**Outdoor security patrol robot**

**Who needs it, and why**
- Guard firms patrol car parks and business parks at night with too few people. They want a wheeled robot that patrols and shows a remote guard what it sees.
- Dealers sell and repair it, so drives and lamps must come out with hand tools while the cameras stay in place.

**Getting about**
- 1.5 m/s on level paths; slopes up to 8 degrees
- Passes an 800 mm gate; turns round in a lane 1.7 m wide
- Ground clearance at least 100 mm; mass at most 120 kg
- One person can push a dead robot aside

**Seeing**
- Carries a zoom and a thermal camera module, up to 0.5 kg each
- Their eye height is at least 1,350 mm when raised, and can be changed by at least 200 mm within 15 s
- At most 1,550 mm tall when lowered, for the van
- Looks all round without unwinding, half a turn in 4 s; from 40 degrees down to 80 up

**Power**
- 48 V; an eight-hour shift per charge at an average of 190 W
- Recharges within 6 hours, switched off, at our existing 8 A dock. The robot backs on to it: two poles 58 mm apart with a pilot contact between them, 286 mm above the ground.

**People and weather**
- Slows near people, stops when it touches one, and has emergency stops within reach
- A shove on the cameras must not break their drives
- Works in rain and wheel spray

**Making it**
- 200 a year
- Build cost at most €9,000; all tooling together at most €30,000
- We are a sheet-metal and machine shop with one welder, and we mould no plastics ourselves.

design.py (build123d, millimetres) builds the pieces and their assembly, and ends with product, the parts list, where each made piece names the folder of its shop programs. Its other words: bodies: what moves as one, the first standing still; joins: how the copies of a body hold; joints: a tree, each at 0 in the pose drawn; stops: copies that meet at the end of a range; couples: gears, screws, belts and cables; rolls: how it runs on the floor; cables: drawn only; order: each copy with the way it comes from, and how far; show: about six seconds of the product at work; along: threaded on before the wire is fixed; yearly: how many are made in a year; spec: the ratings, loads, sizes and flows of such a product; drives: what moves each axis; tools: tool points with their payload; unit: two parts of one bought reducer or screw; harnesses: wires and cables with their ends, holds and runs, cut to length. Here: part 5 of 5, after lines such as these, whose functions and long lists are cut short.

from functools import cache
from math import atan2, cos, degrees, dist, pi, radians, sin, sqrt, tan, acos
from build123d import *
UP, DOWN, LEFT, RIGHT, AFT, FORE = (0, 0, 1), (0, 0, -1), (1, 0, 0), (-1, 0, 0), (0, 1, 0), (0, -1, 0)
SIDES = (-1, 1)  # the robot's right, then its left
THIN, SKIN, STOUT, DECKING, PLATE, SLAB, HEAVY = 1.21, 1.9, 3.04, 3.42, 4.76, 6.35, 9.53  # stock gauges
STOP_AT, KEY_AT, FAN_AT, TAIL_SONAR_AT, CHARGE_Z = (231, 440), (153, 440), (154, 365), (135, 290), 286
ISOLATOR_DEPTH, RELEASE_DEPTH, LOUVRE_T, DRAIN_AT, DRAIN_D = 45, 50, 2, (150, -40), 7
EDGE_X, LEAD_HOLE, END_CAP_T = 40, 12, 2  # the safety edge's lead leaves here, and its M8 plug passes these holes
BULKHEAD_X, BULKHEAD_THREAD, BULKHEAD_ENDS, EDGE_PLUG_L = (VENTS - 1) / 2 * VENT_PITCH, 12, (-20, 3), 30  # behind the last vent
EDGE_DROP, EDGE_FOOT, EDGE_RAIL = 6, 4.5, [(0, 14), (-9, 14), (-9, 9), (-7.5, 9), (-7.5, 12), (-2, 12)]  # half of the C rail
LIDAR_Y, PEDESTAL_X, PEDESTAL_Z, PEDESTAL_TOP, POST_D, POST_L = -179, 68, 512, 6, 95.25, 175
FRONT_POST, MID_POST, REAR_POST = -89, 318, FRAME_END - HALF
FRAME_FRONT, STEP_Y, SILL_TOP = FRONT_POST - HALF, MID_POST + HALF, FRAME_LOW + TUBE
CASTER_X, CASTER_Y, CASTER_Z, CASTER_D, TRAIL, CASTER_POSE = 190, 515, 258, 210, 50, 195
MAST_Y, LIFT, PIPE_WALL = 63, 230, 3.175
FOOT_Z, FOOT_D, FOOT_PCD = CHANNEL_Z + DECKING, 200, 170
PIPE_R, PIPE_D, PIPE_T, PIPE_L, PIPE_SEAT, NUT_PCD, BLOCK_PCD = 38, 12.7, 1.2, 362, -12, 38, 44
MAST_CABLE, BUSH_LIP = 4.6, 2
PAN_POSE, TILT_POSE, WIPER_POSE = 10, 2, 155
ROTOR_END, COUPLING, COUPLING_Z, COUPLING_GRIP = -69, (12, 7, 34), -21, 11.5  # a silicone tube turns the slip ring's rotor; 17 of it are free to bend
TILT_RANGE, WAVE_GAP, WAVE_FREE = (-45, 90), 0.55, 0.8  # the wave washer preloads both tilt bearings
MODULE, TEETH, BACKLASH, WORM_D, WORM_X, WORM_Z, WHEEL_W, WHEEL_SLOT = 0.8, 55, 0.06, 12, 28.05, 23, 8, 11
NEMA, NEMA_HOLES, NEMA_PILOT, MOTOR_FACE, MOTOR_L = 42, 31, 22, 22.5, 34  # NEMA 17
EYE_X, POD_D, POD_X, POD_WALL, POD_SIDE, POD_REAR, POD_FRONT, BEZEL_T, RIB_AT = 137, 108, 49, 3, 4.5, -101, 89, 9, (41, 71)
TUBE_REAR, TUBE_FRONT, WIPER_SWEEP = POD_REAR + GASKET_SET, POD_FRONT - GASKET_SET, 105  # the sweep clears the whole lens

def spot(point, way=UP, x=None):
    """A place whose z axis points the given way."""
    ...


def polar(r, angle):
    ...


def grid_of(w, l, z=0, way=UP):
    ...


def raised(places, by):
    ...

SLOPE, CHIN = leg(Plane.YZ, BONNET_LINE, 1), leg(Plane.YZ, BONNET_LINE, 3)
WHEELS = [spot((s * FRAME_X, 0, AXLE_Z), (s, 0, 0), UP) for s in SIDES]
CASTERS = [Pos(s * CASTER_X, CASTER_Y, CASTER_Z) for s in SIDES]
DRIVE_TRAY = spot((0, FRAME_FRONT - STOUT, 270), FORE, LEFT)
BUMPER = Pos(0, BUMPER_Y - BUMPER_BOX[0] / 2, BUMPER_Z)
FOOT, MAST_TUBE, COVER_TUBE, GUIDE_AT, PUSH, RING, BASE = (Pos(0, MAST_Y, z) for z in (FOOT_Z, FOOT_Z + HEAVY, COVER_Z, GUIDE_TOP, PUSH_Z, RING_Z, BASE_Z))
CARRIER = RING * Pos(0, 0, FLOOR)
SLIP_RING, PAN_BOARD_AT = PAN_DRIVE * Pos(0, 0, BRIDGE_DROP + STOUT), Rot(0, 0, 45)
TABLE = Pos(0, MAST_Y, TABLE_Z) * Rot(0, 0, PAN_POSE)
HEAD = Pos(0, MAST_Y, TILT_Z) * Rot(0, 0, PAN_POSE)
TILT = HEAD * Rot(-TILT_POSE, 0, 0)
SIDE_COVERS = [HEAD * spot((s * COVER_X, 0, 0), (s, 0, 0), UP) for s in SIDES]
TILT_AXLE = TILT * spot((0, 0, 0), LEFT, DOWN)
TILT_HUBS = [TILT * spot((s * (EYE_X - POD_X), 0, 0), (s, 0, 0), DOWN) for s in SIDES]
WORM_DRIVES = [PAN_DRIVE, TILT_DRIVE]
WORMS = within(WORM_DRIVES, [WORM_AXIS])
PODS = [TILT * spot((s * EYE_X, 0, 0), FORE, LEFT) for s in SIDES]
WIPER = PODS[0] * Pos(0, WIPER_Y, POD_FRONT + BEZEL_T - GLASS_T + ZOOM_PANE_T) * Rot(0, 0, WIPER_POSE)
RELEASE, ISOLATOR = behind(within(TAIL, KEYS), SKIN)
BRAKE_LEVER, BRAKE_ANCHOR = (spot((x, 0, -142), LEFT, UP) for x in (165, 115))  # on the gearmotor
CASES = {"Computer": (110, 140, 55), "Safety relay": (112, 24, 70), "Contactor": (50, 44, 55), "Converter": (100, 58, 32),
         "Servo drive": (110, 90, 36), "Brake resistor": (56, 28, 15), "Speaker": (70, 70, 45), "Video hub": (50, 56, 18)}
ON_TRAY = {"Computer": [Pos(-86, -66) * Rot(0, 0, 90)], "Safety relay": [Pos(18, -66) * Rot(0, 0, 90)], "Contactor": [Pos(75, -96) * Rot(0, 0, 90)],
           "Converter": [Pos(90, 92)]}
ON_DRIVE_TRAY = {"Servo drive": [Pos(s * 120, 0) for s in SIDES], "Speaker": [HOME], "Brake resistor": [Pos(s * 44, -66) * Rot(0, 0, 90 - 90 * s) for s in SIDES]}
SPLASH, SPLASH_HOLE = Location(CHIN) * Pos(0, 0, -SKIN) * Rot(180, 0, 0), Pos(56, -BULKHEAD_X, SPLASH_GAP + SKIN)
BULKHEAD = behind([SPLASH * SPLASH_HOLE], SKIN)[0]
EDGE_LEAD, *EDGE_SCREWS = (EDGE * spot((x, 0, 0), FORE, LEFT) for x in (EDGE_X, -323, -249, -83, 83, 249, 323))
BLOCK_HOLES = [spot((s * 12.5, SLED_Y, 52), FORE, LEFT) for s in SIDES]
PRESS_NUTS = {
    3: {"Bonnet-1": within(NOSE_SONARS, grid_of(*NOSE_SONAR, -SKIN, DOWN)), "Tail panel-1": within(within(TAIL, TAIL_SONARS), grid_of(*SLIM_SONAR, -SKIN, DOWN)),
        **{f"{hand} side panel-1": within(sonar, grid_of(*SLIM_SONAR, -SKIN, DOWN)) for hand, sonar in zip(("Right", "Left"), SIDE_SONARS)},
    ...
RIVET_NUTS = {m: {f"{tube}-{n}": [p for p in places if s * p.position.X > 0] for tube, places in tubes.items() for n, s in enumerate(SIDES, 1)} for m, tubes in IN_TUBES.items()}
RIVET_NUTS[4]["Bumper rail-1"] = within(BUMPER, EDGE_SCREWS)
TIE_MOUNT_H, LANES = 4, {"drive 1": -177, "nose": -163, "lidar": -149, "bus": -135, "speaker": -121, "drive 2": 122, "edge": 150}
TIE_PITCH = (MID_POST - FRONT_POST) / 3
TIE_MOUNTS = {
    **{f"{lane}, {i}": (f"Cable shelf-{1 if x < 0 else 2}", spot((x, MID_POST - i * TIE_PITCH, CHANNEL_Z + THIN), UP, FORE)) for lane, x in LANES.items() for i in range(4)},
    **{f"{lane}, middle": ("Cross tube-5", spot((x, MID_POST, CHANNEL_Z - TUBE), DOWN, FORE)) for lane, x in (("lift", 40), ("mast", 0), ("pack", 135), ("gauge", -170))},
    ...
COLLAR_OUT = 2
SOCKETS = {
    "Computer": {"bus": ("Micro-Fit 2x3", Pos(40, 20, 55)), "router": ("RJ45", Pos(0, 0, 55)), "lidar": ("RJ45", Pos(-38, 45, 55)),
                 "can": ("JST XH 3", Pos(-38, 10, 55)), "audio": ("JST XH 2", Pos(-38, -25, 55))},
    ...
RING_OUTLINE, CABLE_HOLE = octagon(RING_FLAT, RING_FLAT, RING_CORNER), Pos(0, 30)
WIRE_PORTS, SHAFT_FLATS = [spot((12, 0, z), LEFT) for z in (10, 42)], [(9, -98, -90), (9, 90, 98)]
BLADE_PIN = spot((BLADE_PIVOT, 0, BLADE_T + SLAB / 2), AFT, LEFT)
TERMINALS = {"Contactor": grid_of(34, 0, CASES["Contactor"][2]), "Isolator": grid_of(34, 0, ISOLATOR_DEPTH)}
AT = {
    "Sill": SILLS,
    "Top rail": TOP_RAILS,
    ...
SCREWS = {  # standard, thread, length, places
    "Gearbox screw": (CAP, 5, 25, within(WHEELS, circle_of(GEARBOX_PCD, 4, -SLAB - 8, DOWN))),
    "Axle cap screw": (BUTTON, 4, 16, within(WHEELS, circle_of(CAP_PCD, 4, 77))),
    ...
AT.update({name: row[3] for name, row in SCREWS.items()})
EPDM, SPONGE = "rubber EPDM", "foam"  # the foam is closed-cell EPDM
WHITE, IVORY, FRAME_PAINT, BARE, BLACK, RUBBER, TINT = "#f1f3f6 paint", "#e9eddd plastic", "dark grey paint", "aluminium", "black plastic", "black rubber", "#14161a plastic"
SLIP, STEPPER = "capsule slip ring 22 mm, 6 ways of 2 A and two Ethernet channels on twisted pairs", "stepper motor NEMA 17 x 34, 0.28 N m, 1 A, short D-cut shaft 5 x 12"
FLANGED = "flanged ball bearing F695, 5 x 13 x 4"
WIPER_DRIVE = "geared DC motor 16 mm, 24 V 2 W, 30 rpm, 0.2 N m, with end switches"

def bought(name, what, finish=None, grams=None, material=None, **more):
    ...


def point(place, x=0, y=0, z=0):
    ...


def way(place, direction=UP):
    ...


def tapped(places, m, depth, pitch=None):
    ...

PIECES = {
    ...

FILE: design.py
    **bought("Pan bearing outer", "sealed ball bearing 6807, 35 x 47 x 7", "steel", 18),
    **bought("Circlip", "spiral retaining ring without lugs, 35 x 1.5, 39 outside", "blackened steel", 4, "spring steel", flexible=True),
    **bought("Pan seal", "axial lip seal 100 x 110 x 7", RUBBER, 10, "rubber NBR"),
    **bought("Ring seal", "ORING 162x2"),
    **bought("Cover seal", "ORING 153x1.5"),
    **bought("Hub seal", "ORING 17x1.5"),
    **bought("Blanking plug", "rubber plug for an 8.5 hole", RUBBER, material=EPDM),
    **bought("Sound vent", "waterproof acoustic vent 4 x 3", BLACK, 0.1),
    **bought("Head washer", "ISO7089 M8", "stainless steel"),
    **bought("Slip ring", SLIP, BLACK, 45),
    **bought("Slip ring rotor", SLIP, BLACK, 10),
    **bought("Rotor coupling", "silicone tube 7 x 12, cut to 34", "white rubber", material="silicone"),
    **bought("Stepper", STEPPER, BLACK, 225, threads=tapped(grid_of(NEMA_HOLES, NEMA_HOLES, MOTOR_FACE, DOWN), 3, 5)),
    **bought("Stepper rotor", STEPPER, "steel", 5),
    **bought("Worm bearing inner", FLANGED, "steel", 1),
    **bought("Worm bearing outer", FLANGED, "steel", 2),
    **bought("Worm washer", "ISO7089 M2.5"),
    **bought("Home switch", "reed switch sensor, flat, normally open", BLACK, 3),
    **bought("Home magnet", "MAGNET 4x2"),
    **bought("Clutch pin", "ISO2338 3x6"),
    **bought("Clutch spring", "nested wave spring 30.5 x 39, three turns of 0.6, 3.1 free, 1500 N at 2.5", "stainless steel", 6, "stainless spring steel 301"),
    **bought("Tilt bearing inner", "BEARING 6804"),
    **bought("Tilt bearing outer", "BEARING 6804"),
    **bought("Tilt seal", "radial lip seal 20 x 28 x 4", RUBBER, 3, "rubber NBR"),
    **bought("Wave washer", "wave spring washer 20.2 x 23.6, 0.8 free, 40 N", "steel", 0.3, "spring steel", flexible=True),
    **bought("Tilt stop pin", "ISO2338 4x8"),
    **bought("Bracket dowel", "ISO2338 3x8"),
    **bought("Zoom block", "zoom camera block 20x, 24 V 5 W, single-pair Ethernet", BLACK, 240, threads=tapped(raised(BLOCK_HOLES, -SKIN), 3, 7)),
    **bought("Thermal core", "thermal camera 384 x 288, 24 V 3 W, single-pair Ethernet", BLACK, 180, threads=tapped(raised(BLOCK_HOLES, -SKIN), 3, 7)),
    **bought("Wiper motor", WIPER_DRIVE, "zinc steel", 35),
    **bought("Wiper shaft", WIPER_DRIVE, "stainless steel", 4),
    **bought("Wiper seal", "ORING 4x1.5"),
    **bought("Wiper blade", "wiper rubber 3 x 3.3, cut to 48", RUBBER, material=EPDM),
    **bought("Blade pin", "ISO2338 3x10", "stainless steel"),
    **bought("Zoom window", "coated glass 96 x 86 x 4 with ground edges and a 4.5 hole", TINT, 69, "glass"),
    **bought("Thermal window", "germanium disc 50 x 3", TINT, 31, "glass"),
    **{name: {"bought": f"{standard} M{m}x{length}", "finish": "stainless steel"} for name, (standard, m, length, _) in SCREWS.items()},
}


def every(*names):
    return [f"{name}-{i + 1}" for name in names for i in range(len(AT[name]))]


def half(n, *names):
    """The copies on side n (1 right, 2 left), or of worm drive n (1 pan, 2 tilt)."""
    return [copy for name in names for copy in every(name)[(n - 1) * len(AT[name]) // 2:n * len(AT[name]) // 2]]


def place_of(copy):
    name, _, number = copy.rpartition("-")
    return AT[name][int(number) - 1]


def paired(first, second, how):
    """Joins each copy of the first piece to its share of the second."""
    a, b = every(first), every(second)
    return [[copy, b[i * len(b) // len(a)], how] for i, copy in enumerate(a)]


def nuts_in(host):
    return [nut for nut, carrier, _ in NUT_JOINS if carrier == host]


NUT_JOINS = [[nut, host, how] for kind, table, how in (("Press", PRESS_NUTS, "press"), ("Rivet", RIVET_NUTS, "crimp")) for m, hosts in table.items()
             for nut, host in zip(every(f"{kind} nut M{m}"), (host for host, places in hosts.items() for _ in places))]
HANDS = {1: "right", 2: "left"}
BODIES = {
    "chassis": [],
    **{f"{hand} wheel": half(n, "Gearmotor shaft", "Axle", "Axle bearing inner", "Inner spacer", "Wheel key", "Rim", "Tyre", "Wheel washer", "Wheel screw", "Hub cap") for n, hand in HANDS.items()},
    **{f"{hand} fork": half(n, "Caster fork") for n, hand in HANDS.items()},
    **{f"{hand} caster": half(n, "Caster wheel") for n, hand in HANDS.items()},
    "lift screw": every("Lead screw", "Lift output", "Lift bearing inner", "Stop washer", "Stop screw"),
    "mast": every("Piston", "Guide band", "Lead nut", "Nut screw", "Piston screw", "Push tube", "Sleeve", "Ring base", "Grommet", "Camera carrier", "Carrier screw", "Ring camera", "Camera screw",
                  "Video hub", "Video hub screw", "Camera ring", "Ring screw", "Ring window", "Infrared lamp", "Infrared lens", "Pan base", "Head washer", "Head bolt", "Pan bearing outer", "Pan spacer",
                  "Bearing retainer", "Retainer screw", "Pan seal", "Bridge standoff", "Slip ring bridge", "Bridge screw", "Slip ring", "Slip ring screw",
                  "Ring seal", "Sound vent", "Head gasket", "Pan board") + every("Blanking plug")[8:] + every("Board standoff")[12:] + every("Board screw")[12:],
    "head": every("Pan shaft", "Pan bearing inner", "Pan sleeve", "Circlip", "Slip ring rotor", "Rotor coupling", "Turntable", "Shaft screw", "Neck screw", "Head body", "Head board", "Side cover", "Side cover screw",
                  "Tilt bearing outer", "Tilt seal", "Cover seal") + every("Board standoff")[8:12] + every("Board screw")[8:12],
    "cameras": every("Tilt shaft", "Tilt bearing inner", "Tilt hub", "Hub set screw", "Camera housing", "Housing screw", "Bezel", "Bezel screw", "Rear cap", "Rear cap screw", "Sled", "Sled screw",
                     "Zoom block", "Zoom screw", "Thermal core", "Thermal screw", "Wiper motor", "Wiper seal", "Zoom window", "Thermal window", "Left visor", "Right visor", "Visor screw",
                     "Hub seal", "Hub gasket", "Housing gasket", "Thermal mask", "Wave washer", "Tilt stop pin") + every("Blanking plug")[:8] + nuts_in("Sled-1") + nuts_in("Sled-2"),
    "wiper": every("Wiper shaft", "Wiper hub", "Wiper arm", "Leaf screw", "Wiper set screw"),
    "blade": every("Blade carrier", "Wiper blade", "Blade pin"),
}
for n, axis, fixed, turning in ((1, "pan", "mast", "head"), (2, "tilt", "head", "cameras")):
    BODIES[f"{axis} worm"] = half(n, "Worm", "Stepper rotor", "Worm set screw", "Worm bearing inner", "Worm washer", "Worm end screw")
    BODIES[fixed] += half(n, "Worm bracket", "Bracket dowel", "Bracket screw", "Stepper", "Stepper screw", "Worm bearing outer", "Home switch", "Switch screw")
    BODIES[turning] += half(n, "Worm wheel", "Pressure ring", "Clutch pin", "Home magnet", "Clutch spring", "Clutch nut", "Clutch set screw")

# MIG fillets on the frame, TIG on the aluminium tubes
WELDS = [*(join for first, second in (("Front post", "Sill"), ("Middle post", "Sill"), ("Front post", "Top rail"), ("Middle post", "Top rail"), ("Rear rail", "Middle post"),
                                      ("Rear post", "Rear rail"), ("Rear post", "Top rail"), ("Drive plate", "Sill"), ("Drive plate", "Front post"), ("Chin plate", "Sill"),
                                      ("Rear rail", "Caster deck"), ("Mast tube", "Mast foot"), ("Pipe socket", "Mast foot"), ("Coil guard", "Cable pipe"),
                                      ("Lidar post", "Post foot")) for join in paired(first, second, "weld")),
         *([cross, side, "weld"] for cross, name in zip(every("Cross tube"), ("Sill", "Front post", "Top rail", "Middle post", "Middle post", "Top rail")) for side in every(name)),
         *([plate, f"Cross tube-{n}", "weld"] for plate, n in (("Mast channel-1", 2), ("Mast channel-1", 5), ("Lidar shelf-1", 3), ("Caster deck-1", 4))),
         *([shelf, f"Cross tube-{n}", "weld"] for shelf in every("Cable shelf") for n in (2, 5))]
PRESSED = [("Axle bearing outer", "Axle housing"), ("Axle bearing inner", "Axle"), ("Axle seal", "Axle cap"), ("Lidar dowel", "Post plug"), ("Pipe bush", "Cable pipe"),
           ("Lift bearing outer", "Lift block"), ("Lift bearing inner", "Lead screw"), ("Pan bearing outer", "Pan base"),
           ("Tilt bearing outer", "Side cover"), ("Tilt seal", "Side cover"), ("Worm bearing outer", "Worm bracket"), ("Clutch pin", "Pressure ring"),
           ("Rotor coupling", "Slip ring rotor"), ("Rotor coupling", "Pan shaft"), ("Blade pin", "Blade carrier"), ("Bumper cap", "Bumper rail")]
# Acrylic tape under strips, foam, tie mounts, zoom window and thermal mask; epoxy on sleeve, magnets and blade; polyurethane sealant on the rest
BONDED = [("Nose strip", "Bonnet"), ("Splash plate", "Bonnet"), ("Left side strip", "Deck cover"), ("Right side strip", "Deck cover"), ("Collar", "Deck cover"), ("Collar seal", "Collar"),
          ("Lidar cap", "Lidar window"), ("Sleeve", "Ring base"), ("Ring window", "Camera ring"), ("Infrared lamp", "Camera ring"), ("Pan seal", "Pan base"),
          ("Axle boot", "Axle housing"), ("Home magnet", "Pressure ring"), ("Wiper blade", "Blade carrier"), ("Door seal", "Battery door"), ("Deck pad", "Deck bearer"), ("Hatch gasket", "Tail panel"),
          ("Rain dam", "Bonnet"), ("Antenna plate", "Deck cover"), ("Sound vent", "Camera ring")]
JOINS = [*WELDS, *(join for pair in PRESSED for join in paired(*pair, "press")), *(join for pair in BONDED for join in paired(*pair, "glue")),
         *([f"{name}-{n}", f"{hand.title()} side panel-1", "glue"] for n, hand in HANDS.items() for name in ("Corner strip", "Pocket handle")),
         *([copy, host, "glue"] for copy, (host, _) in zip(every("Tie mount"), TIE_MOUNTS.values())),
         *NUT_JOINS, *paired("Hub cap", "Rim", "snap"), *([plug, every("Camera housing", "Pan base")[i // 4], "press"] for i, plug in enumerate(every("Blanking plug"))),
         *([f"{name}-1", f"Bezel-{n}", "glue"] for name, n in (("Zoom window", 1), ("Thermal window", 2), ("Thermal mask", 2))), ["Circlip-1", "Pan shaft-1", "snap"],
         *([pin, host, "press"] for n, host in enumerate(("Pan base-1", "Side cover-1"), 1) for pin in half(n, "Bracket dowel")), ["Tilt stop pin-1", "Tilt hub-1", "press"],
         ["Safety edge-1", "Edge rail-1", "snap"], ["Lead grommet-1", "Bumper rail-1", "snap"]]


def hinge(name, on, moves, place, **more):
    return {"name": name, "type": "hinge", "on": on, "moves": moves, "at": point(place), "axis": way(place), **more}


JOINTS = [
    *(hinge(f"{hand} wheel", "chassis", f"{hand} wheel", spot(place_of(f"Rim-{n}").position, LEFT)) for n, hand in HANDS.items()),
    *(hinge(f"{hand} swivel", "chassis", f"{hand} fork", CASTERS[n - 1] * Pos(0, 0, -22)) for n, hand in HANDS.items()),
    *(hinge(f"{hand} caster", f"{hand} fork", f"{hand} caster", place_of(f"Caster wheel-{n}")) for n, hand in HANDS.items()),
    {"name": "lift", "type": "slide", "on": "chassis", "moves": "mast", "at": point(GUIDE_AT), "axis": UP, "range": [-LIFT, 0]},
    hinge("lift screw", "chassis", "lift screw", FOOT),
    hinge("pan", "mast", "head", TABLE),
    hinge("pan worm", "mast", "pan worm", WORMS[0]),
    hinge("tilt", "head", "cameras", TILT * spot((0, 0, 0), RIGHT), range=[end - TILT_POSE for end in TILT_RANGE]),
    hinge("tilt worm", "head", "tilt worm", WORMS[1]),
    hinge("wiper", "cameras", "wiper", WIPER, range=[-WIPER_SWEEP, 0]),
    hinge("blade", "wiper", "blade", WIPER * BLADE_PIN, range=[-0.7, 0.7], holds_by="load"),  # it rocks until its lip lies evenly on the glass
]

def put(copies, direction=UP, travel=60, **more):
    return {"put": [copies] if isinstance(copies, str) else copies, "from": list(direction), "travel": travel, **more}


def lead_in(copies, *moves):
    """A step of several straight moves, told from the copies' place outward."""
    return {"put": copies, "path": [list(move) for move in moves]}


def fit(copies, travel=40, sign=1):
    """Steps that bring copies in along their own axes, one step for each direction."""
    ways = {}
    for copy in copies:
        ways.setdefault(tuple(sign * v + 0.0 for v in way(place_of(copy))), []).append(copy)
    return [put(some, direction, travel) for direction, some in ways.items()]


def screw_in(copies):
    return fit(copies, SCREWS[copies[0].rpartition("-")[0]][2] + 2)


def group(name, steps, direction=UP, travel=60):
    return [{"group": name, "steps": steps}, put(f"@{name}", direction, travel)]


def with_nuts(copy):
    return [put(copy), *fit(nuts_in(copy), 6)]


def bearing(name, n, direction, travel=60):
    return put([f"{name} bearing inner-{n}", f"{name} bearing outer-{n}"], direction, travel)


def frame_side(n):
    out = way(WHEELS[n - 1])
    return [put(f"{name}-{n}", out) for name in ("Sill", "Front post", "Middle post", "Rear rail", "Rear post", "Top rail", "Drive plate")] + fit([f"Chin plate-{n}"])


def drive_steps(n):
    out, inward = way(WHEELS[n - 1]), way(WHEELS[n - 1], DOWN)
    hub = [put(f"Axle housing-{n}"), bearing("Axle", 2 * n - 1, out), put(f"Axle-{n}", inward, 130), put(f"Inner spacer-{2 * n - 1}", out, 90), put(f"Outer spacer-{n}", out, 90),
           bearing("Axle", 2 * n, out, 80), put(f"Inner spacer-{2 * n}", out), put(f"Axle cap-{n}", out), put(f"Axle seal-{n}", out), *screw_in(half(n, "Axle cap screw")), put(f"Wheel key-{n}"),
           put(f"Axle boot-{n}", out, 120)]
    return [*group(f"{HANDS[n]} hub", hub, out), lead_in(half(n, "Gearmotor", "Gearmotor shaft"), (35 * inward[0], 0, 0), (0, 0, 15), (0, 90, 0), (420 * out[0], 0, 0)),
            lead_in(half(n, "Gearbox screw"), (160 * inward[0], 0, 0), (0, 0, -130))]


def side_steps(n):
    out, panel = way(WHEELS[n - 1]), f"{HANDS[n].title()} side panel-1"
    steps = [*with_nuts(panel), put(f"Slim sonar-{n}", out), *screw_in(every("Slim sonar screw")[4 * n - 4:4 * n]), put(half(n, "Pocket handle", "Corner strip"), out)]
    return group(f"{HANDS[n]} side", steps, out, 160)


def wheel_steps(n):
    out = way(WHEELS[n - 1])
    return [put(half(n, "Rim", "Tyre"), out, 120), put(f"Wheel washer-{n}", out), *screw_in([f"Wheel screw-{n}"]), put(f"Hub cap-{n}", out)]


def worm_steps(n):
    drive, axis = WORM_DRIVES[n - 1], way(WORMS[n - 1])
    motor = [put(half(n, "Stepper", "Stepper rotor")), *fit([f"Worm-{n}"], sign=-1), *screw_in([f"Worm set screw-{n}"])]
    unit = [put(f"Worm bracket-{n}"), bearing("Worm", 2 * n - 1, axis), bearing("Worm", 2 * n, way(WORMS[n - 1], DOWN)), *group(f"worm motor {n}", motor, axis),
            *screw_in(half(n, "Stepper screw")), *fit([f"Worm washer-{n}"]), *screw_in([f"Worm end screw-{n}"]),
            put(f"Worm wheel-{n}", way(drive, RIGHT)), *fit([f"Home switch-{n}"]), *screw_in([f"Switch screw-{n}"])]
    return [*group(f"worm drive {n}", unit, way(drive), 180), *screw_in(half(n, "Bracket screw")),
            *group(f"pressure ring {n}", [put(f"Pressure ring-{n}"), *fit(half(n, "Clutch pin", "Home magnet"))], way(drive), 150),
            *fit([f"Clutch spring-{n}"], 150), *fit([f"Clutch nut-{n}"], 150), *screw_in([f"Clutch set screw-{n}"])]


def pod_steps(n, camera, screws, pane):
    out, ahead = way(TILT_HUBS[n - 1]), way(PODS[n - 1])
    sled = [*with_nuts(f"Sled-{n}"), put(camera), *([put(every("Wiper motor", "Wiper shaft"), DOWN)] if n == 1 else []), *screw_in(every(screws)),
            *fit([f"Rear cap-{n}"], sign=-1), *screw_in(half(n, "Sled screw"))]
    hub = group("stop hub", [put("Tilt hub-1"), *fit(["Tilt stop pin-1"])], out) if n == 1 else [put("Tilt hub-2", out)]
    return [put(f"Hub seal-{n}", out), *hub, *screw_in([f"Hub set screw-{n}"]), put(f"Hub gasket-{n}", out), put(f"Camera housing-{n}", out), *fit(half(n, "Housing screw"), 110),
            *fit(every("Blanking plug")[4 * n - 4:4 * n]), put(f"Housing gasket-{2 * n - 1}", ahead), put(f"Housing gasket-{2 * n}", way(PODS[n - 1], DOWN)),
            put(f"Bezel-{n}", ahead), *screw_in(half(n, "Bezel screw")), *group(f"{HANDS[n]} camera", sled, way(PODS[n - 1], DOWN), 230), *screw_in(half(n, "Rear cap screw")),
            put("Wiper seal-1" if n == 1 else "Thermal mask-1", ahead), put(pane, ahead), put(f"{HANDS[n].title()} visor-1"), *screw_in(half(n, "Visor screw"))]


FRAME_STEPS = [*frame_side(1), put(every("Cross tube"), LEFT), *group("left frame side", frame_side(2), LEFT), put("Caster deck-1", DOWN), put(every("Cable shelf"), AFT, 800),
               put("Mast channel-1", AFT, 800), put("Lidar shelf-1", FORE), *fit([nut for tube in every("Sill", "Top rail", "Front post", "Rear post") for nut in nuts_in(tube)])]
MOUNT_STEPS = [lead_in([copy for copy in every("Tie mount") if way(place_of(copy)) == list(facing)], *moves)
               for facing, moves in ((UP, [(0, 0, 40), (0, 40, 0), (500, 0, 0)]), (DOWN, [(0, 0, -50), (0, 600, 0)]), (FORE, [(0, -200, 0), (0, 0, 120)]))]
LIFT_STEPS = [put("Piston-1"), {"put": ["Guide band-1"], "in_place": "wound"}, put(every("Lead nut", "Lead screw"), DOWN, 60), *screw_in(every("Nut screw")), put("Stop washer-1"),
              *screw_in(["Stop screw-1"]), *group("cable pipe", [put("Cable pipe-1"), put("Coil guard-1"), *fit(every("Pipe bush"))], UP, 380), put("Push tube-1", UP, 400), *screw_in(every("Piston screw"))]
MAST_STEPS = [put("Mast foot-1"), put("Pipe socket-1", DOWN), put("Mast tube-1"), *group("lift bearing", [put("Lift block-1"), bearing("Lift", 1, UP)], DOWN), *screw_in(every("Block screw")),
              *group("lift", LIFT_STEPS, UP, 580), *screw_in(every("Pipe set screw")), put(every("Lift motor", "Lift output"), DOWN), *screw_in(every("Lift motor screw")),
              put("Stop washer-2", DOWN), *screw_in(["Stop screw-2"]), put("Guide ring-1", UP, 300), *screw_in(every("Guide screw")), put(every("Gib"), UP, 260), *screw_in(every("Gib screw"))]
TRAY_STEPS = [*with_nuts("Electronics tray-1"), put(every("Board standoff")[:8]), put(every("Chassis board", "Power board")), *screw_in(every("Board screw")[:8]), put(every(*ON_TRAY)), *screw_in(every("Unit screw"))]
TAIL_STEPS = [*with_nuts("Tail panel-1"), put(every("Isolator", "Brake release"), FORE), put(every("Stop button")[:2] + every("Charge block", "Fan louvre") + every("Slim sonar")[2:], AFT),
              *fit(every("Button nut")[:4]), put(every("Isolator key", "Release handle"), AFT), put(every("Fan"), FORE),
              *screw_in(every("Fan screw", "Charge screw") + every("Slim sonar screw")[8:]), *fit(every("Fan nut"))]
NOSE_STEPS = [*with_nuts("Bonnet-1"), put(every("Rain dam")), *group("splash plate", [put("Splash plate-1"), *fit(every("Edge socket", "Socket nut"))], way(SPLASH)),
              put(every("Headlamp"), FORE), put(every("Lamp nut"), AFT), put(every("Nose sonar", "Nose strip"), FORE), *screw_in(every("Nose sonar screw"))]
LIDAR_STEPS = [put("Post plug-1"), put(every("Lidar dowel")), put(every("Lidar base", "Lidar window")), *screw_in(every("Lidar screw")), put("Lidar cap-1")]
DECK_STEPS = [put("Deck cover-1"), put("Collar-1"), put(["Strobe base-1", "Strobe skirt-1", "Blue lens-1"]), put(["Strobe base-2", "Strobe skirt-2", "Red lens-1"]),
              put("Stop button-3"), *fit(["Button nut-5"]),
              put(every("Satellite antenna", "Rod antenna", "Whip antenna")), *screw_in(every("Fitting screw")), put(every("Antenna plate"), DOWN), put(every("Antenna nut", "Whip nut", "Router"), DOWN),
              put(every("Sealing washer")), *screw_in(every("Router screw")), *fit(every("Left side strip", "Right side strip"))]
CARRIER_STEPS = [put("Camera carrier-1"), *fit(every("Ring camera")), *screw_in(every("Camera screw"))]
RING_STEPS = [put("Camera ring-1"), *fit(every("Ring window", "Sound vent"))]
NECK_STEPS = [put("Turntable-1"), put("Pan shaft-1", UP, 100), *screw_in(every("Shaft screw")), put(every("Board standoff")[8:12]), put("Head board-1"), *screw_in(every("Board screw")[8:12])]
BASE_STEPS = [put("Pan base-1"), *fit(half(1, "Bracket dowel")), bearing("Pan", 1, UP), put(every("Pan spacer", "Pan sleeve")), bearing("Pan", 2, UP), put("Bearing retainer-1"), *screw_in(every("Retainer screw")), put("Pan seal-1"),
              *fit(every("Blanking plug")[8:], 60)]
TILT_STEPS = [put("Side cover-1"), *fit(half(2, "Bracket dowel")), *fit(["Cover seal-1"]), bearing("Tilt", 1, way(TILT_AXLE)), put("Tilt shaft-1", way(TILT_AXLE)), *worm_steps(2)]
SLIP_STEPS = [put("Slip ring bridge-1"), put(every("Slip ring", "Slip ring rotor"), DOWN, 90), *screw_in(every("Slip ring screw")), put("Rotor coupling-1")]
WIPER_STEPS = [put("Wiper hub-1"), *fit(["Wiper arm-1"]), *screw_in(every("Leaf screw")), *fit(["Blade carrier-1"], sign=-1), *fit(["Blade pin-1"]), *fit(["Wiper blade-1"], sign=-1)]
HEAD_STEPS = [put("Head body-1"), *group("neck", NECK_STEPS, DOWN, 80), *screw_in(every("Neck screw")), *group("pan base", BASE_STEPS, DOWN, 90), put("Circlip-1", DOWN),
              *worm_steps(1), put(every("Bridge standoff"), DOWN), *group("slip ring", SLIP_STEPS, DOWN, 100), *screw_in(every("Bridge screw")),
              put(every("Board standoff")[12:], DOWN), put("Pan board-1", DOWN), *screw_in(every("Board screw")[12:]),
              *group("tilt drive", TILT_STEPS, way(SIDE_COVERS[0]), 200), *fit(["Wave washer-1"]),
              *group("left cover", [put("Side cover-2"), *fit(["Cover seal-2"]), bearing("Tilt", 2, way(SIDE_COVERS[0]))], way(SIDE_COVERS[1])),
              *screw_in(every("Side cover screw")), *fit(every("Tilt seal")), *pod_steps(1, "Zoom block-1", "Zoom screw", "Zoom window-1"),
              *pod_steps(2, "Thermal core-1", "Thermal screw", "Thermal window-1"),
              *group("wiper", WIPER_STEPS, way(WIPER)), *screw_in(every("Wiper set screw"))]
BATTERY_STEPS = [put("Battery door-1"), put(every("Door seal")), put("Battery-1"), *screw_in(every("Battery screw"))]
ORDER = [
    *FRAME_STEPS, *MOUNT_STEPS, *drive_steps(1), *drive_steps(2),
    *(put(half(n, "Caster plate", "Caster fork", "Caster wheel"), DOWN) for n in HANDS), *screw_in(every("Caster bolt")), *fit(every("Caster nut"), 20),
    *group("mast", MAST_STEPS, UP, 200), *screw_in(every("Foot bolt")), lead_in(every("Foot nut"), (0, 0, -80), (0, 800, 0)),
    put(every("Rubber mount")), *fit(every("Mount nut")), {"group": "electronics", "steps": TRAY_STEPS}, lead_in(["@electronics"], (0, 0, 6), (0, 350, 0)), *screw_in(every("Tray screw")),
    *group("servo drives", [*with_nuts("Drive tray-1"), put(every(*ON_DRIVE_TRAY), FORE), *screw_in(every("Drive screw"))], FORE, 160), *screw_in(every("Drive tray screw")),
    *group("tail", TAIL_STEPS, AFT), *screw_in(every("Tail screw")), put("Belly pan-1", DOWN, 130), *side_steps(1), *side_steps(2),
    put(every("Slide bush")), *screw_in(every("Bonnet screw")), *group("nose", NOSE_STEPS, FORE, 400), *screw_in(every("Floor screw")),
    *(step for strap in every("Deck strap") for step in group(f"{strap} with nuts", with_nuts(strap))), *screw_in(every("Strap screw")),
    put(every("Deck bearer")), *screw_in(every("Side screw")), put(every("Deck pad")),
    *(put(f"Soffit-{n}", way(WHEELS[n - 1]), 90) for n in HANDS), *screw_in(every("Soffit screw")),
    *(step for arm in every("Left bumper arm", "Right bumper arm") for step in group(f"{arm} with nuts", with_nuts(arm), CHIN.z_dir)), *screw_in(every("Chin screw")),
    *group("bumper rail", [*with_nuts("Bumper rail-1"), *fit(every("Bumper cap"))], FORE), *fit(every("Rail screw")),
    put("Edge rail-1", FORE), *screw_in(every("Edge screw")), put("Safety edge-1", FORE), *fit(["Edge plug-1"]), *fit(["Lead grommet-1"], 22),
    *wheel_steps(1), *wheel_steps(2), {"group": "battery", "steps": BATTERY_STEPS}, lead_in(["@battery"], (0, 0, -200), (0, -700, 0)), *screw_in(every("Door screw")),
    put("Pedestal-1", UP, 130), put(every("Post spacer")), *group("lidar post", [put("Post foot-1"), put("Lidar post-1")]), *screw_in(every("Post screw")), *group("lidar", LIDAR_STEPS), *screw_in(every("Plug screw")),
    *group("deck", DECK_STEPS, UP, 720), *screw_in(every("Deck screw")), put("Collar seal-1", UP, 560), put("Cover tube-1", UP, 500), *screw_in(every("Cover tube screw")),
    *group("sleeve", [put("Ring base-1"), put("Sleeve-1", DOWN), put(["Grommet-1", "Ring seal-1"])], UP, 270), *group("ring cameras", CARRIER_STEPS), *screw_in(every("Carrier screw")),
    put("Video hub-1"), *screw_in(every("Video hub screw")), *group("camera ring", RING_STEPS, UP, 80), *screw_in(every("Ring screw")),
    *(step for n in range(1, 5) for step in fit([f"Infrared lamp-{n}", f"Infrared lens-{n}"])),
    put("Head gasket-1"), *group("head", HEAD_STEPS, UP, 80), *(lead_in(every(name)[i::2], (0, 0, 27), (0, s * 150, 0)) for name in ("Head washer", "Head bolt") for i, s in enumerate(SIDES)),
    put("Hatch gasket-1", AFT), put(every("Hatch spacer"), AFT), put("Hatch-1", AFT), *screw_in(every("Hatch screw")),
]


# ======== Wiring
# 48 V, 40 Ah battery -> power board -> key isolator on the tail. F1 25 A -> contactor, with R2 to precharge -> F4, F5 15 A -> two servo drives, each set to draw 10 A at most;
#   F2 7.5 A -> converter. Charge block, 8 A -> relay K1 -> diodes -> F3 10 A -> the battery's side of the isolator. Only the dock's 48 V on the pilot pad closes K1,
#   before the dock's charger starts; off the dock the pads are cut off and bled to 0 V. The pack reports charge, current and heat on RS-485.
# Above 56 V each drive's chopper switches its 12 ohm brake resistor in: 261 W, for the 204 W that its wheel returns at most while the pack refuses charge.
# Each servo drive feeds its wheel motor and brake (motor cable) and reads its absolute encoder (encoder cable); the computer commands both by CAN.
# 24 V, 10 A from the converter -> chassis board: computer 4 A (PoE to lidar and router, loudspeaker); safety relay, contactor and the drives' logic 2 A; mast 1.5 A;
#   headlamps, fans and strobes 1.5 A (Q1 to Q4); 4 A through the relay as MOTOR24 to lift bridge U4 (Hall counter and limits to U2), and on as HEAD24, 1.5 A.
#   5 V, 0.5 A from U1: controller, and six sonars on RS-485.
# Mast cable (24 V, HEAD24, RS-485, Ethernet) -> video hub (ring cameras 5 V, infrared lamps) -> pan board (A1 pan stepper, home switch) -> slip ring
#   -> head board (A1 tilt stepper, home switch, U4 wiper, zoom block, thermal core). Ethernet runs in twisted pairs and coupled tracks all the way.
# Three stop buttons and the brake release's contacts, in series -> safety relay. Its instant contacts cut MOTOR24 (lift, pan, tilt, wiper) and RUN, which is wired to both
#   drives' quick-stop inputs and tells the controller. 1.2 s later its delayed contacts take away both STO channels, which closes the brakes, and drop the contactor,
#   whose mirror contact it watches. Q6 starts it again with 24 V on RESET, on the operator's word; it does not start while the brakes are released by hand.
# Safety edge -> the relay's second function -> SDI1 and SDI2 of both drives: they brake, bar forward turning while the edge is pressed, and still back off at a creep.
# Braking: the quick stop ramps at 2 m/s2, and the drives limit every braking torque to 27 N m a wheel, as much as the 0.9 N m spring brakes give. That is 255 N at the ground;
#   Lidar and sonars slow it to 0.3 m/s within 1.5 m of anything, and to 0.08 m/s within 0.3 m. From that it stops 6.4 mm after a touch on the level
#   and 10 mm down 10 degrees, with the edge's 3 mm to trip; the edge gives 14 mm.
PINS = {"computer": "PC24 GND A B T1P T1N", "mast": "MAST24 GND HEAD24 GND A B T1P T1N", "lift": "LIFT1 LIFT2 +5V GND HALL LIMIT", "relay": "SAFE24 GND FEED24 MOTOR24 RESET RUN",
        "nose": "+5V GND A B LAMPS BEAM", "tail": "+5V GND A B LAMPS FANS", "slip ring": "+24V GND HEAD24 GND A B ZP ZN TP TN", "battery": "GND A B",
        "pan": "PAN1 PAN2 PAN3 PAN4 PANHOME GND", "tilt": "TILT1 TILT2 TILT3 TILT4 TILTHOME GND", "zoom": "+24V GND ZP ZN WIPE1 WIPE2", "thermal": "+24V GND TP TN",
        "strobes": "LAMPS BLUE LAMPS RED", "drive": "LOGIC24 GND RUN STO1 STO2 SDI1 SDI2 CANH CANGND CANL", "charge": "PILOT GND CHARGE"}
COLOURS = ["red", "black", "yellow", "green", "blue", "white", "orange", "violet", "brown", "grey"]
FRAME_WIRED, DECK_WIRED, RING_WIRED = "Drive tray screw-1", "Router screw-1", "Video hub screw-1"


def socket(copy, name="in", **more):
    kind, place = SOCKETS[copy.rpartition("-")[0]][name]
    mouth = place_of(copy) * place * Pos(0, 0, COLLAR_OUT)
    return {"on": copy, "by": kind, "at": point(mouth), "out": way(mouth), "row": way(mouth, LEFT), "keyed": "label", **more}


def header(board, ref, **more):
    return {"board": f"{board} board-1", "ref": ref, "keyed": "label", **more}


def terminal(name, i):
    place = AT[name][0] * TERMINALS[name][i]
    return {"on": f"{name}-1", "by": "ferrule", "at": point(place), "out": way(place)}


def taped(copy, at, along):
    return {"by": "tape", "on": copy, "at": at, "along": along}


def fork(at, along):
    return {"at": at, "along": along}


def mounted(name, d, **more):
    place = TIE_MOUNTS[name][1]
    return {"tie": f"Tie mount-{list(TIE_MOUNTS).index(name) + 1}", "at": point(place, z=TIE_MOUNT_H + d / 2 + 0.2), "along": way(place, LEFT), **more}


def over_frame(lane, d):
    """Forward along a cable shelf, tied four times."""
    return [item for i in range(4) for item in (round(TIE_PITCH), mounted(f"{lane}, {i}", d))][1:]


def wires(nets, size, amps=(), a="a", b="b", pins=None):
    """From those pins of end a, which has these nets, to the pins of end b in turn."""
    nets = nets.split()
    return [[nets[pin - 1], f"{a}.{pin}", f"{b}.{i + 1}", f"{size} {'black' if nets[pin - 1] == 'GND' else COLOURS[(pin - 1) % 10]}", amps[i] if i < len(amps) else 0.05]
            for i, pin in enumerate(pins or range(1, len(nets) + 1))]


def power_pair(net, size, amps):
    """XT plugs have minus on pin 1."""
    return [["GND", "a.1", "b.1", f"{size} silicone black", amps], [net, "a.2", "b.2", f"{size} silicone red", amps]]


def cable(kind, d, nets="", amps=()):
    cores = [[net, str(i + 1), str(i + 1), COLOURS[i], amps[i] if i < len(amps) else 0.05] for i, net in enumerate(nets.split())]
    return [{"kind": kind, "d": d, "from": "a", "to": "b", **({"cores": cores} if cores else {})}]


def with_pairs(nets, size, amps, b="b"):
    """Single wires from pin to pin, and a twisted pair for each Ethernet link at the end of the row."""
    names = nets.split()
    links = [pin for pin, net in enumerate(names, 1) if net in ("T1P", "ZP", "TP")]
    return wires(nets, size, amps, b=b, pins=range(1, links[0])) + [
        {"kind": "1x2x0.08 twisted pair flex cable", "d": 1.6, "from": "a", "to": b, "cores": [[names[pin - 1], str(pin), str(pin), COLOURS[pin - 1], 0.05] for pin in (first, first + 1)]} for first in links]


def loom(name, after, ends, runs, conductors, forks=None, cover="braid"):
    """Holds may stand in the runs themselves. Single wires are sleeved on long runs."""
    holds = dict(forks or {})
    kinds = {kind: some for kind, form in (("wires", list), ("cables", dict)) if (some := [c for c in conductors if isinstance(c, form)])}

    def named(item):
        if not isinstance(item, dict):
            return item
        holds[f"h{len(holds) + 1}"] = item
        return f"h{len(holds)}"

    def laid(run):
        via = [named(item) for item in run]
        return {"via": via, "cover": cover} if "wires" in kinds and sum(item for item in via if isinstance(item, int)) > 190 else via

    return {"name": name, "after": after, "ends": ends, "runs": [laid(run) for run in runs], "holds": holds, **kinds}


def lead(name, after, a, b, via, conductors):
    return loom(name, after, {"a": a, "b": b}, [["a", *via, "b"]], conductors)


def wheel_looms(n):
    s, hand = SIDES[n - 1], HANDS[n].title()
    drive, motor, resistor = f"Servo drive-{n}", f"Gearmotor-{n}", f"Brake resistor-{n}"
    tails = {"on": resistor, "by": "lead", "at": point(place_of(resistor), CASES["Brake resistor"][0] / 2, 0, 11), "out": (s, 0, 0), "row": UP, "pitch": 3}
    return [lead(f"{hand} drive supply", FRAME_WIRED, header("Power", f"J{2 + n}"), socket(drive, "supply"),
                 [(375, 265)[n - 1], ((-60, 450, 425), (100, 440, 425))[n - 1], *over_frame(f"drive {n}", 8), 150], power_pair(f"{hand.upper()}48", "AWG14", 10)),
            lead(f"{hand} resistor lead", FRAME_WIRED, tails, socket(drive, "resistor"), [95, point(DRIVE_TRAY, s * 108, -84, 18)], wires("CHOP- CHOP+", "AWG18 silicone", (2, 2))),
            lead(f"{hand} motor cable", FRAME_WIRED, socket(drive, "motor"), socket(motor, "motor"), [215, (s * 140, -105, 368), (s * 172, -60, 345), (s * 190, -20, 330)],
                 wires("U V W EARTH BRAKE+ BRAKE-", "AWG16 silicone", (10, 10, 10, 0, 0.4, 0.4))),
            lead(f"{hand} encoder cable", FRAME_WIRED, socket(drive, "encoder"), socket(motor, "encoder"), [240, (s * 150, -90, 392), (s * 190, -35, 384)],
                 cable("6x0.14 screened cable", 4.6, "+5V GND CLOCK+ CLOCK- DATA+ DATA-"))]


def tail_loom(n):
    s = SIDES[n - 1]
    ends = {"a": header("Chassis", f"J{5 + n}"), "tail": socket(f"Slim sonar-{2 + n}"), "side": socket(f"Slim sonar-{n}"), "fan": socket(f"Fan-{n}")}
    runs = [["a", (55, 250)[n - 1], *([], [(0, 600, 365), (90, 600, 370)])[n - 1], "y"], ["y", 120, (s * 170, 600, 320), "tail"], ["y", 115, (s * 175, 575, 385), "fan"],
            ["y", 105, mounted(f"side {n}", 2), 125, (s * 180, 470, 320), "side"]]
    conductors = [w for end in ("tail", "side") for w in wires(PINS["tail"], "AWG28", b=end, pins=range(1, 5))] + wires(PINS["tail"], "AWG28", (0.1, 0.1), b="fan", pins=(5, 6))
    return loom(f"{HANDS[n].title()} tail loom", FRAME_WIRED, ends, runs, conductors, {"y": fork((s * 155, 585, 350), (s, 0, 0))})


def aerial_lead(name, copy, via):
    return lead(f"{name.title()} aerial lead", DECK_WIRED, socket("Router-1", name), socket(copy), via, cable("RG316 coax", 2.6))


def through_shaft(n):
    """Up into a port of the tilt shaft, and along its bore into the camera housing."""
    x, s = WIRE_PORTS[n - 1].position.Z, SIDES[n - 1]
    return [point(TILT, x - 8, -38, -50), point(TILT, x, 0, -18), point(TILT, x + 10 * s), point(TILT, 104 * s)]


def service_loop(n, y):
    return [point(PODS[n - 1], SIDES[n - 1] * x, y, z) for x, z in ((-22, -35), (-2, -66), (14, -40))]


COIL_R, COIL_TURNS, COIL_H, COIL_L = 30, 3, 310, 730
COIL = [(x, MAST_Y + y, FOOT_Z + PIPE_L + 45 + COIL_H * i / (8 * COIL_TURNS)) for i in range(8 * COIL_TURNS + 1) for x, y in [polar(COIL_R, 90 + 45 * i)]]
SLIP_WIRES = with_pairs(PINS["slip ring"], "AWG28 PTFE", (0.5, 0.5, 0.8, 0.8))
EDGE_CABLE = cable("2x0.14 cable", 3, "EDGE+ EDGE-")
STOP_CHAIN = {"left": "Stop button-2", "deck": "Stop button-3", "release": "Brake release-1", "right": "Stop button-1"}  # in series, in both channels
HARNESSES = [
    # The battery's leads lie in loops over it, and reach its sockets while it stands 200 lower
    lead("Battery lead", FRAME_WIRED, socket("Battery-1", "power", after="@battery"), header("Power", "J1"),
         [400, (135, 200, 312), (135, 140, 350), (135, 190, 396), mounted("pack, middle", 9.2), 275, (135, 430, 400), (140, 505, 385)], power_pair("PACK", "AWG12", 24)),
    lead("Battery data lead", FRAME_WIRED, socket("Battery-1", "data", after="@battery"), header("Chassis", "J10"),
         [415, (-152, 200, 305), (-160, 140, 350), (-168, 190, 398), mounted("gauge, middle", 3.4), 265, (-172, 420, 375), (-140, 490, 360)], cable("3x0.14 cable", 3.4, PINS["battery"])),
    loom("Isolator loop", FRAME_WIRED, {"a": header("Power", "J7"), "in": terminal("Isolator", 0), "out": terminal("Isolator", 1)},
         [["a", 150, (160, 485, 400), "y"], ["y", 75, "in"], ["y", 75, "out"]],
         [["PACK", "a.2", "in.1", "AWG12 silicone red", 24], ["BAT", "a.1", "out.1", "AWG12 silicone orange", 24]], {"y": fork((KEY_AT[0], 530, KEY_AT[1]), AFT)}),
    loom("Contactor loop", FRAME_WIRED, {"a": header("Power", "J2"), "in": terminal("Contactor", 0), "out": terminal("Contactor", 1)},
         [["a", 54, "y"], ["y", 110, (75, 390, 388), "in"], ["y", 48, "out"]],
         [["FUSED", "a.2", "in.1", "AWG12 silicone red", 20], ["DRIVE", "a.1", "out.1", "AWG12 silicone orange", 20]], {"y": fork((78, 434, 370), (0, -1, 0.6))}),
    lead("Converter feed", FRAME_WIRED, header("Power", "J5"), socket("Converter-1"), [140, (112, 520, 362)], power_pair("AUX", "AWG18", 5)),
    lead("Charge lead", FRAME_WIRED, header("Power", "J6"), socket("Charge block-1"), [250, (50, 535, 385), (18, 565, 370), (10, 600, 310)], wires(PINS["charge"], "AWG16 silicone", (0.02, 8, 8))),
    lead("24 V lead", FRAME_WIRED, socket("Converter-1", "out"), header("Chassis", "J1"), [110, (16, 572, 355)], wires("+24V GND", "AWG16 silicone", (8, 8))),
    lead("Computer lead", FRAME_WIRED, header("Chassis", "J2"), socket("Computer-1", "bus"), [120, (-106, 482, 378)], with_pairs(PINS["computer"], "AWG22", (2.5, 2.5))),
    lead("Relay lead", FRAME_WIRED, header("Chassis", "J9", keyed="yellow housing"), socket("Safety relay-1", "supply"), [135, (-4, 488, 392)], wires(PINS["relay"], "AWG22", (1.4, 1.4, 3, 3))),
    lead("Coil lead", FRAME_WIRED, socket("Safety relay-1", "coil"), socket("Contactor-1", "coil"), [90, (40, 387, 382)], wires("COIL+ COIL- MIRROR1 MIRROR2", "AWG24", (0.15, 0.15))),
    lead("Lift lead", FRAME_WIRED, header("Chassis", "J4"), socket("Lift motor-1"), [275, (-25, 440, 398), mounted("lift, middle", 5.5), 150, mounted("lift, front", 5.5), 155, (68, 85, 405)], wires(PINS["lift"], "AWG22", (2.1, 2.1))),
    *wheel_looms(1), *wheel_looms(2), tail_loom(1), tail_loom(2),
    loom("Drive control loom", FRAME_WIRED, {"can": socket("Computer-1", "can"), "relay": socket("Safety relay-1", "drives"), "a": socket("Servo drive-1", "control"), "b": socket("Servo drive-2", "control")},
         [["can", 65, "y"], ["relay", 162, (-30, 405, 400), "y"], ["y", 70, *over_frame("bus", 5), 150, "a"], ["a", 210, (-110, -150, 375), mounted("bus, across", 5), 170, "b"]],
         wires(PINS["drive"], "AWG26", (1.1, 1.1), b="relay", pins=range(1, 8)) + wires(PINS["drive"], "AWG26", b="can", pins=(8, 9, 10)) + wires(PINS["drive"], "AWG26", (0.55, 0.55)),
         {"y": fork((-112, 368, 405), (-1, -1, 1.5))}, cover="twisted"),
    lead("Speaker lead", FRAME_WIRED, socket("Computer-1", "audio"), socket("Speaker-1"), [155, *over_frame("speaker", 4), 210, (-70, -140, 400)], wires("SPK+ SPK-", "AWG22", (1.1, 1.1))),
    loom("Stop loop", FRAME_WIRED, {"a": socket("Safety relay-1", "stops"), **{end: socket(copy) for end, copy in STOP_CHAIN.items()}},
         [["a", 325, (90, 500, 470), (100, 590, 497), mounted("stops", 4), 70, "y"],
          ["y", 300, (40, 550, 472), (190, 565, 468), "left"], ["y", 130, (-35, 552, 472), "z"], ["z", 105, "release"], ["z", 180, (-190, 555, 462), "right"],
          ["y", 300, (20, 450, 470), mounted("deck stop", 4), 215, (72, 230, 450), (72, 222, 500), "deck"]],
         [[f"STOP{c}{i}", f"{start}.{c + (start != 'a')}", f"{end}.{c + (end == 'a')}", f"AWG24 {colour}", 0.05] for c, colour in ((1, "yellow"), (3, "orange"))
          for i, (start, end) in enumerate(zip(["a", *STOP_CHAIN], [*STOP_CHAIN, "a"]))], {"y": fork((0, 590, 475), FORE), "z": fork((-95, 550, 470), RIGHT)}),
    loom("Nose loom", FRAME_WIRED, {"a": header("Chassis", "J5"), **{f"{end}{n}": socket(f"{name}-{n}") for n in HANDS for end, name in (("sonar", "Nose sonar"), ("lamp", "Headlamp"))}},
         [["a", 280, (-165, 470, 400), *over_frame("nose", 3.5), 185, (-175, -170, 400), "y1"], ["y1", 120, (-130, -190, 290), "sonar1"], ["y1", 105, (-170, -185, 290), "lamp1"],
          ["y1", 165, taped("Speaker-1", (0, FRAME_FRONT - STOUT - 38, 307), LEFT), 125, "y2"], ["y2", 105, (140, -190, 285), "sonar2"], ["y2", 130, (180, -185, 290), "lamp2"]],
         [w for end, pins, amps in (("sonar", (1, 2, 3, 4), ()), ("lamp", (5, 6), (0.5, 0.5)))
          for w in wires(PINS["nose"], "AWG28 silicone", amps, b=f"{end}1", pins=pins) + wires(" ".join(PINS["nose"].split()[p - 1] for p in pins), "AWG28 silicone", amps, f"{end}1", f"{end}2")],
         {"y1": fork((-150, -175, 330), DOWN), "y2": fork((115, -165, 305), LEFT)}),
    # The edge's own short lead plugs in under the chin; the lead from the relay has slack for the bonnet to come 100 forward before it is unplugged
    lead("Safety edge tail", "Edge plug-1", {"on": "Safety edge-1", "by": "lead", "at": point(BUMPER * EDGE_LEAD, z=EDGE_FOOT), "out": AFT},
         {"on": "Edge socket-1", "drawn": "Edge plug-1", "by": "M8 3", "at": point(BULKHEAD, z=BULKHEAD_ENDS[1] + EDGE_PLUG_L), "out": way(BULKHEAD), "fitted_in_place": True},
         [150, (EDGE_X, -268, 151), (70, -250, 146), (108, -250, 142)], EDGE_CABLE),
    lead("Safety edge lead", FRAME_WIRED, socket("Safety relay-1", "edge"), {"on": "Edge socket-1", "by": "M8 3", "at": point(BULKHEAD, z=BULKHEAD_ENDS[0]), "out": way(BULKHEAD, DOWN)},
         [195, (80, 360, 425), *over_frame("edge", 3), 360, (160, -175, 415), (205, -190, 350), (170, -158, 275)], EDGE_CABLE),
    lead("Lidar lead", "Post screw-1", socket("Computer-1", "lidar"), socket("Lidar base-1"),
         [115, *over_frame("lidar", 4), 455, (-90, -160, 425), (0, -175, 440), (15, LIDAR_Y, 510)], cable("slim Cat6 patch cable", 3.8)),
    lead("Router lead", FRAME_WIRED, socket("Computer-1", "router"), socket("Router-1", "lan"),
         [150, taped("Mast channel-1", (-80, 310, FOOT_Z + 2.2), FORE), 220, (-75, 230, 450), (-35, 230, 470)], cable("slim Cat6 patch cable", 3.8)),
    loom("Strobe loom", FRAME_WIRED, {"a": header("Chassis", "J8"), "r": socket("Strobe base-1"), "l": socket("Strobe base-2")},
         [["a", 220, (-100, 605, 460), mounted("strobes", 4), 85, "y"], ["y", 190, (-70, 530, 500), "r"], ["y", 235, (60, 530, 500), "l"]],
         wires(PINS["strobes"], "AWG24", (0.25, 0.25), b="r", pins=(1, 2)) + wires(PINS["strobes"], "AWG24", (0.25, 0.25), b="l", pins=(3, 4)), {"y": fork((-30, 565, 500), FORE)}),
    *(aerial_lead(hand, f"Rod antenna-{n}", [170, (s * 70, 345, 550), (s * 130, 356, 530)]) for s, (n, hand) in zip(SIDES, HANDS.items())),
    aerial_lead("sky", "Satellite antenna-1", [115, (0, 375, 545)]),
    aerial_lead("whip", "Whip antenna-1", [190, (22, 380, 555), (15, 430, 540)]),
    # The mast cable goes into its pipe on the bench, and the push tube is lowered over its coil
    lead("Mast cable", "@cable pipe", header("Chassis", "J3", fitted_in_place=True, after=FRAME_WIRED), socket("Video hub-1", "mast", fitted_in_place=True, after=RING_WIRED),
         [280, (-45, 440, 410), mounted("mast, middle", MAST_CABLE, after=FRAME_WIRED), 104, mounted("mast, front", MAST_CABLE, after=FRAME_WIRED),
          530, (0, 130, 392), point(FOOT, 0, PIPE_R, -15), point(FOOT, 0, PIPE_R, 20), {"by": "Pipe bush-1", "at": point(FOOT, 0, PIPE_R, PIPE_L - 4), "along": UP}, COIL_L, *COIL,
          {"by": "Grommet-1", "at": point(CARRIER * CABLE_HOLE, z=-4), "along": UP, "after": "@sleeve"}, 150, point(CARRIER, 0, 12, 62)],
         cable("4x2x0.14 twisted pair coiled robot cable", MAST_CABLE, PINS["mast"], (1, 1, 0.8, 0.8))),
    *(lead(f"Ring camera lead {n}", RING_WIRED, socket("Video hub-1", str(n)), socket(f"Ring camera-{n}"), [length], wires("+5V GND DP DN", "AWG28", (0.2, 0.2)))
      for n, length in enumerate((28, 45, 55, 45), 1)),
    loom("Infrared chain", "Infrared lamp-4", {"0": socket("Video hub-1", "lamps"), **{str(n): socket(f"Infrared lamp-{n}") for n in range(1, 5)}},
         [["0", 38, "1"], *([str(n), 125, point(CARRIER, *polar(42, 90 * n - 90), 62), str(n + 1)] for n in range(1, 4))],
         [w for n in range(4) for w in wires("IR+ IR-", "AWG30 PTFE", (0.17, 0.17), str(n), str(n + 1))]),
    # The head lead is plugged into the hub before the camera ring goes on, and reaches 110 above its rim
    lead("Head lead", RING_WIRED, header("Pan", "J2"), socket("Video hub-1", "head"), [230, *(point(CARRIER, *polar(r, angle), z) for r, angle, z in ((58, -130, 70), (55, -175, 68), (25, -160, 55)))], SLIP_WIRES),
    lead("Slip ring, fixed side", "Board screw-13", {"on": "Slip ring-1", "by": "lead", "at": point(SLIP_RING, z=6), "out": DOWN, "pitch": 0.3}, header("Pan", "J1", fitted_in_place=True),
         [90, point(SLIP_RING, z=28), point(SLIP_RING * PAN_BOARD_AT, -7, 17, 47)], SLIP_WIRES),
    lead("Slip ring, turning side", "Bridge screw-1", {"on": "Slip ring rotor-1", "by": "lead", "at": point(SLIP_RING, z=ROTOR_END), "out": UP, "pitch": 0.3}, header("Head", "J1", fitted_in_place=True),
         [124, point(TABLE, 0, 0, 35), point(TABLE, 0, 20, 58)], SLIP_WIRES),
    loom("Pan loom", "Board screw-13", {"a": header("Pan", "J3"), "motor": socket("Stepper-1"), "home": socket("Home switch-1")},
         [["a", 85, point(SLIP_RING * PAN_BOARD_AT, 46, 2, 42), "motor"], ["a", 115, *(point(SLIP_RING * PAN_BOARD_AT, *at) for at in ((24, -34, 40), (10, -47, 15))), "home"]],
         wires(PINS["pan"], "AWG26", [1] * 4, b="motor", pins=range(1, 5)) + wires(PINS["pan"], "AWG26", b="home", pins=(5, 6))),
    loom("Tilt loom", "@tilt drive", {"a": header("Head", "J2"), "motor": socket("Stepper-2"), "home": socket("Home switch-2")},
         [["a", 70, "y"], ["y", 130, point(HEAD, 12, 20, 48), "motor"], ["y", 55, "home"]],
         wires(PINS["tilt"], "AWG26", [1] * 4, b="motor", pins=range(1, 5)) + wires(PINS["tilt"], "AWG26", b="home", pins=(5, 6)), {"y": {**fork(point(HEAD, 20, 48, -20), UP), "body": "head"}}),
    # Both camera looms are plugged into the head board and fed through the shaft while the barrel's left end is open.
    # A loop of each lead lies in the rear of its housing, so that the sled is plugged in while it is 30 clear of the mouth
    loom("Zoom loom", "@tilt drive", {"a": header("Head", "J3"), "zoom": socket("Zoom block-1"), "wiper": socket("Wiper motor-1")},
         [["a", 415, *through_shaft(1), *service_loop(1, 12), "zoom"], ["a", 445, *through_shaft(1), *service_loop(1, -10), point(PODS[0], 0, -34, 0), "wiper"]],
         with_pairs(PINS["zoom"], "AWG28 silicone", (0.2, 0.2), "zoom") + wires(PINS["zoom"], "AWG28 silicone", (0.1, 0.1), b="wiper", pins=(5, 6))),
    lead("Thermal lead", "@tilt drive", header("Head", "J4"), socket("Thermal core-1"),
         [365, *through_shaft(2), *service_loop(2, 12)], with_pairs(PINS["thermal"], "AWG28 silicone", (0.15, 0.15))),
]

product = {
    "name": "Wheeled security patrol robot",
    "yearly": 200,
    "pieces": PIECES,
    "bodies": BODIES,
    "joins": JOINS,
    "joints": JOINTS,
    "stops": [{"joint": "lift", "at": 0, "between": ["Lead nut-1", "Stop washer-1"]}, {"joint": "lift", "at": -LIFT, "between": ["Ring base-1", "Guide ring-1"]},
              *({"joint": "tilt", "at": end - TILT_POSE, "between": ["Tilt stop pin-1", "Side cover-1"]} for end in TILT_RANGE)],
    "couples": [{"follows": "lift screw", "drive": "lift", "ratio": -360 / 4, "between": ["Lead screw-1", "Lead nut-1"], "unit": True},
                {"follows": "pan worm", "drive": "pan", "ratio": TEETH, "between": ["Worm-1", "Worm wheel-1"]},
                {"follows": "tilt worm", "drive": "tilt", "ratio": TEETH, "between": ["Worm-2", "Worm wheel-2"]}],
    # Wheels: 1.27 N m x 30 x 0.9. Lift: 1 N m on a 4 mm lead at 0.33, and 2.9 A for 2.1 at its peak. Pan and tilt: 0.22 N m running x 55 x 0.37.
    "drives": [*({"joint": f"{hand} wheel", "by": half(n, "Gearmotor", "Gearmotor shaft"), "rated": 34, "peak": 65, "speed": 540, "brake": True} for n, hand in HANDS.items()),
               {"joint": "lift", "by": every("Lift motor", "Lift output"), "rated": 500, "peak": 690, "speed": 20},
               {"joint": "pan", "by": half(1, "Stepper", "Stepper rotor"), "rated": 4.5, "peak": 5.5, "speed": 60},
               {"joint": "tilt", "by": half(2, "Stepper", "Stepper rotor"), "rated": 4.5, "peak": 5.5, "speed": 40},
               {"joint": "wiper", "by": every("Wiper motor", "Wiper shaft"), "rated": 0.2, "peak": 0.4, "speed": 180}],
    "tools": [{"on": f"Camera housing-{n}", "at": point(PODS[n - 1], z=POD_FRONT + BEZEL_T), "payload_kg": 0.5} for n in HANDS],
    "rolls": {"along": FORE, "wheels": [[f"{hand} {joint}", f"{name}-{n}"] for n, hand in HANDS.items() for joint, name in (("wheel", "Tyre"), ("caster", "Caster wheel"))]},
    "order": ORDER,
    "harnesses": HARNESSES,
    "cables": [{"d": 5, "finish": BLACK, "through": [["chassis", at, along] for at, along in (
        (point(RELEASE, -s * 6, 0, RELEASE_DEPTH), FORE), ((s * 6 - 60, MID_POST, 375), (0, -1, -0.3)), ((s * 66, 60, 272), FORE), (point(wheel * BRAKE_ANCHOR), UP))]} for s, wheel in zip(SIDES, WHEELS)],
    "show": [{"move": {"roll": 500, "lift": -LIFT, "pan": -PAN_POSE, **{f"{hand} swivel": 360 - CASTER_POSE for hand in HANDS.values()}}, "seconds": 2}, {"move": {"roll": 800, "lift": 0}, "seconds": 2},
             {"move": {"pan": 80, "tilt": -30}, "seconds": 1.5}, {"move": {"pan": -100, "tilt": 45}, "seconds": 2}, {"move": {"pan": 0, "tilt": 0, "wiper": -WIPER_SWEEP}, "seconds": 1.5},
             {"move": {"wiper": 0}, "light": True, "seconds": 0.5}],
    "spec": {"grams": 109000, "size": [695, None, 1590], "volts": 48, "watts": 190, "run_hours": 8},
}
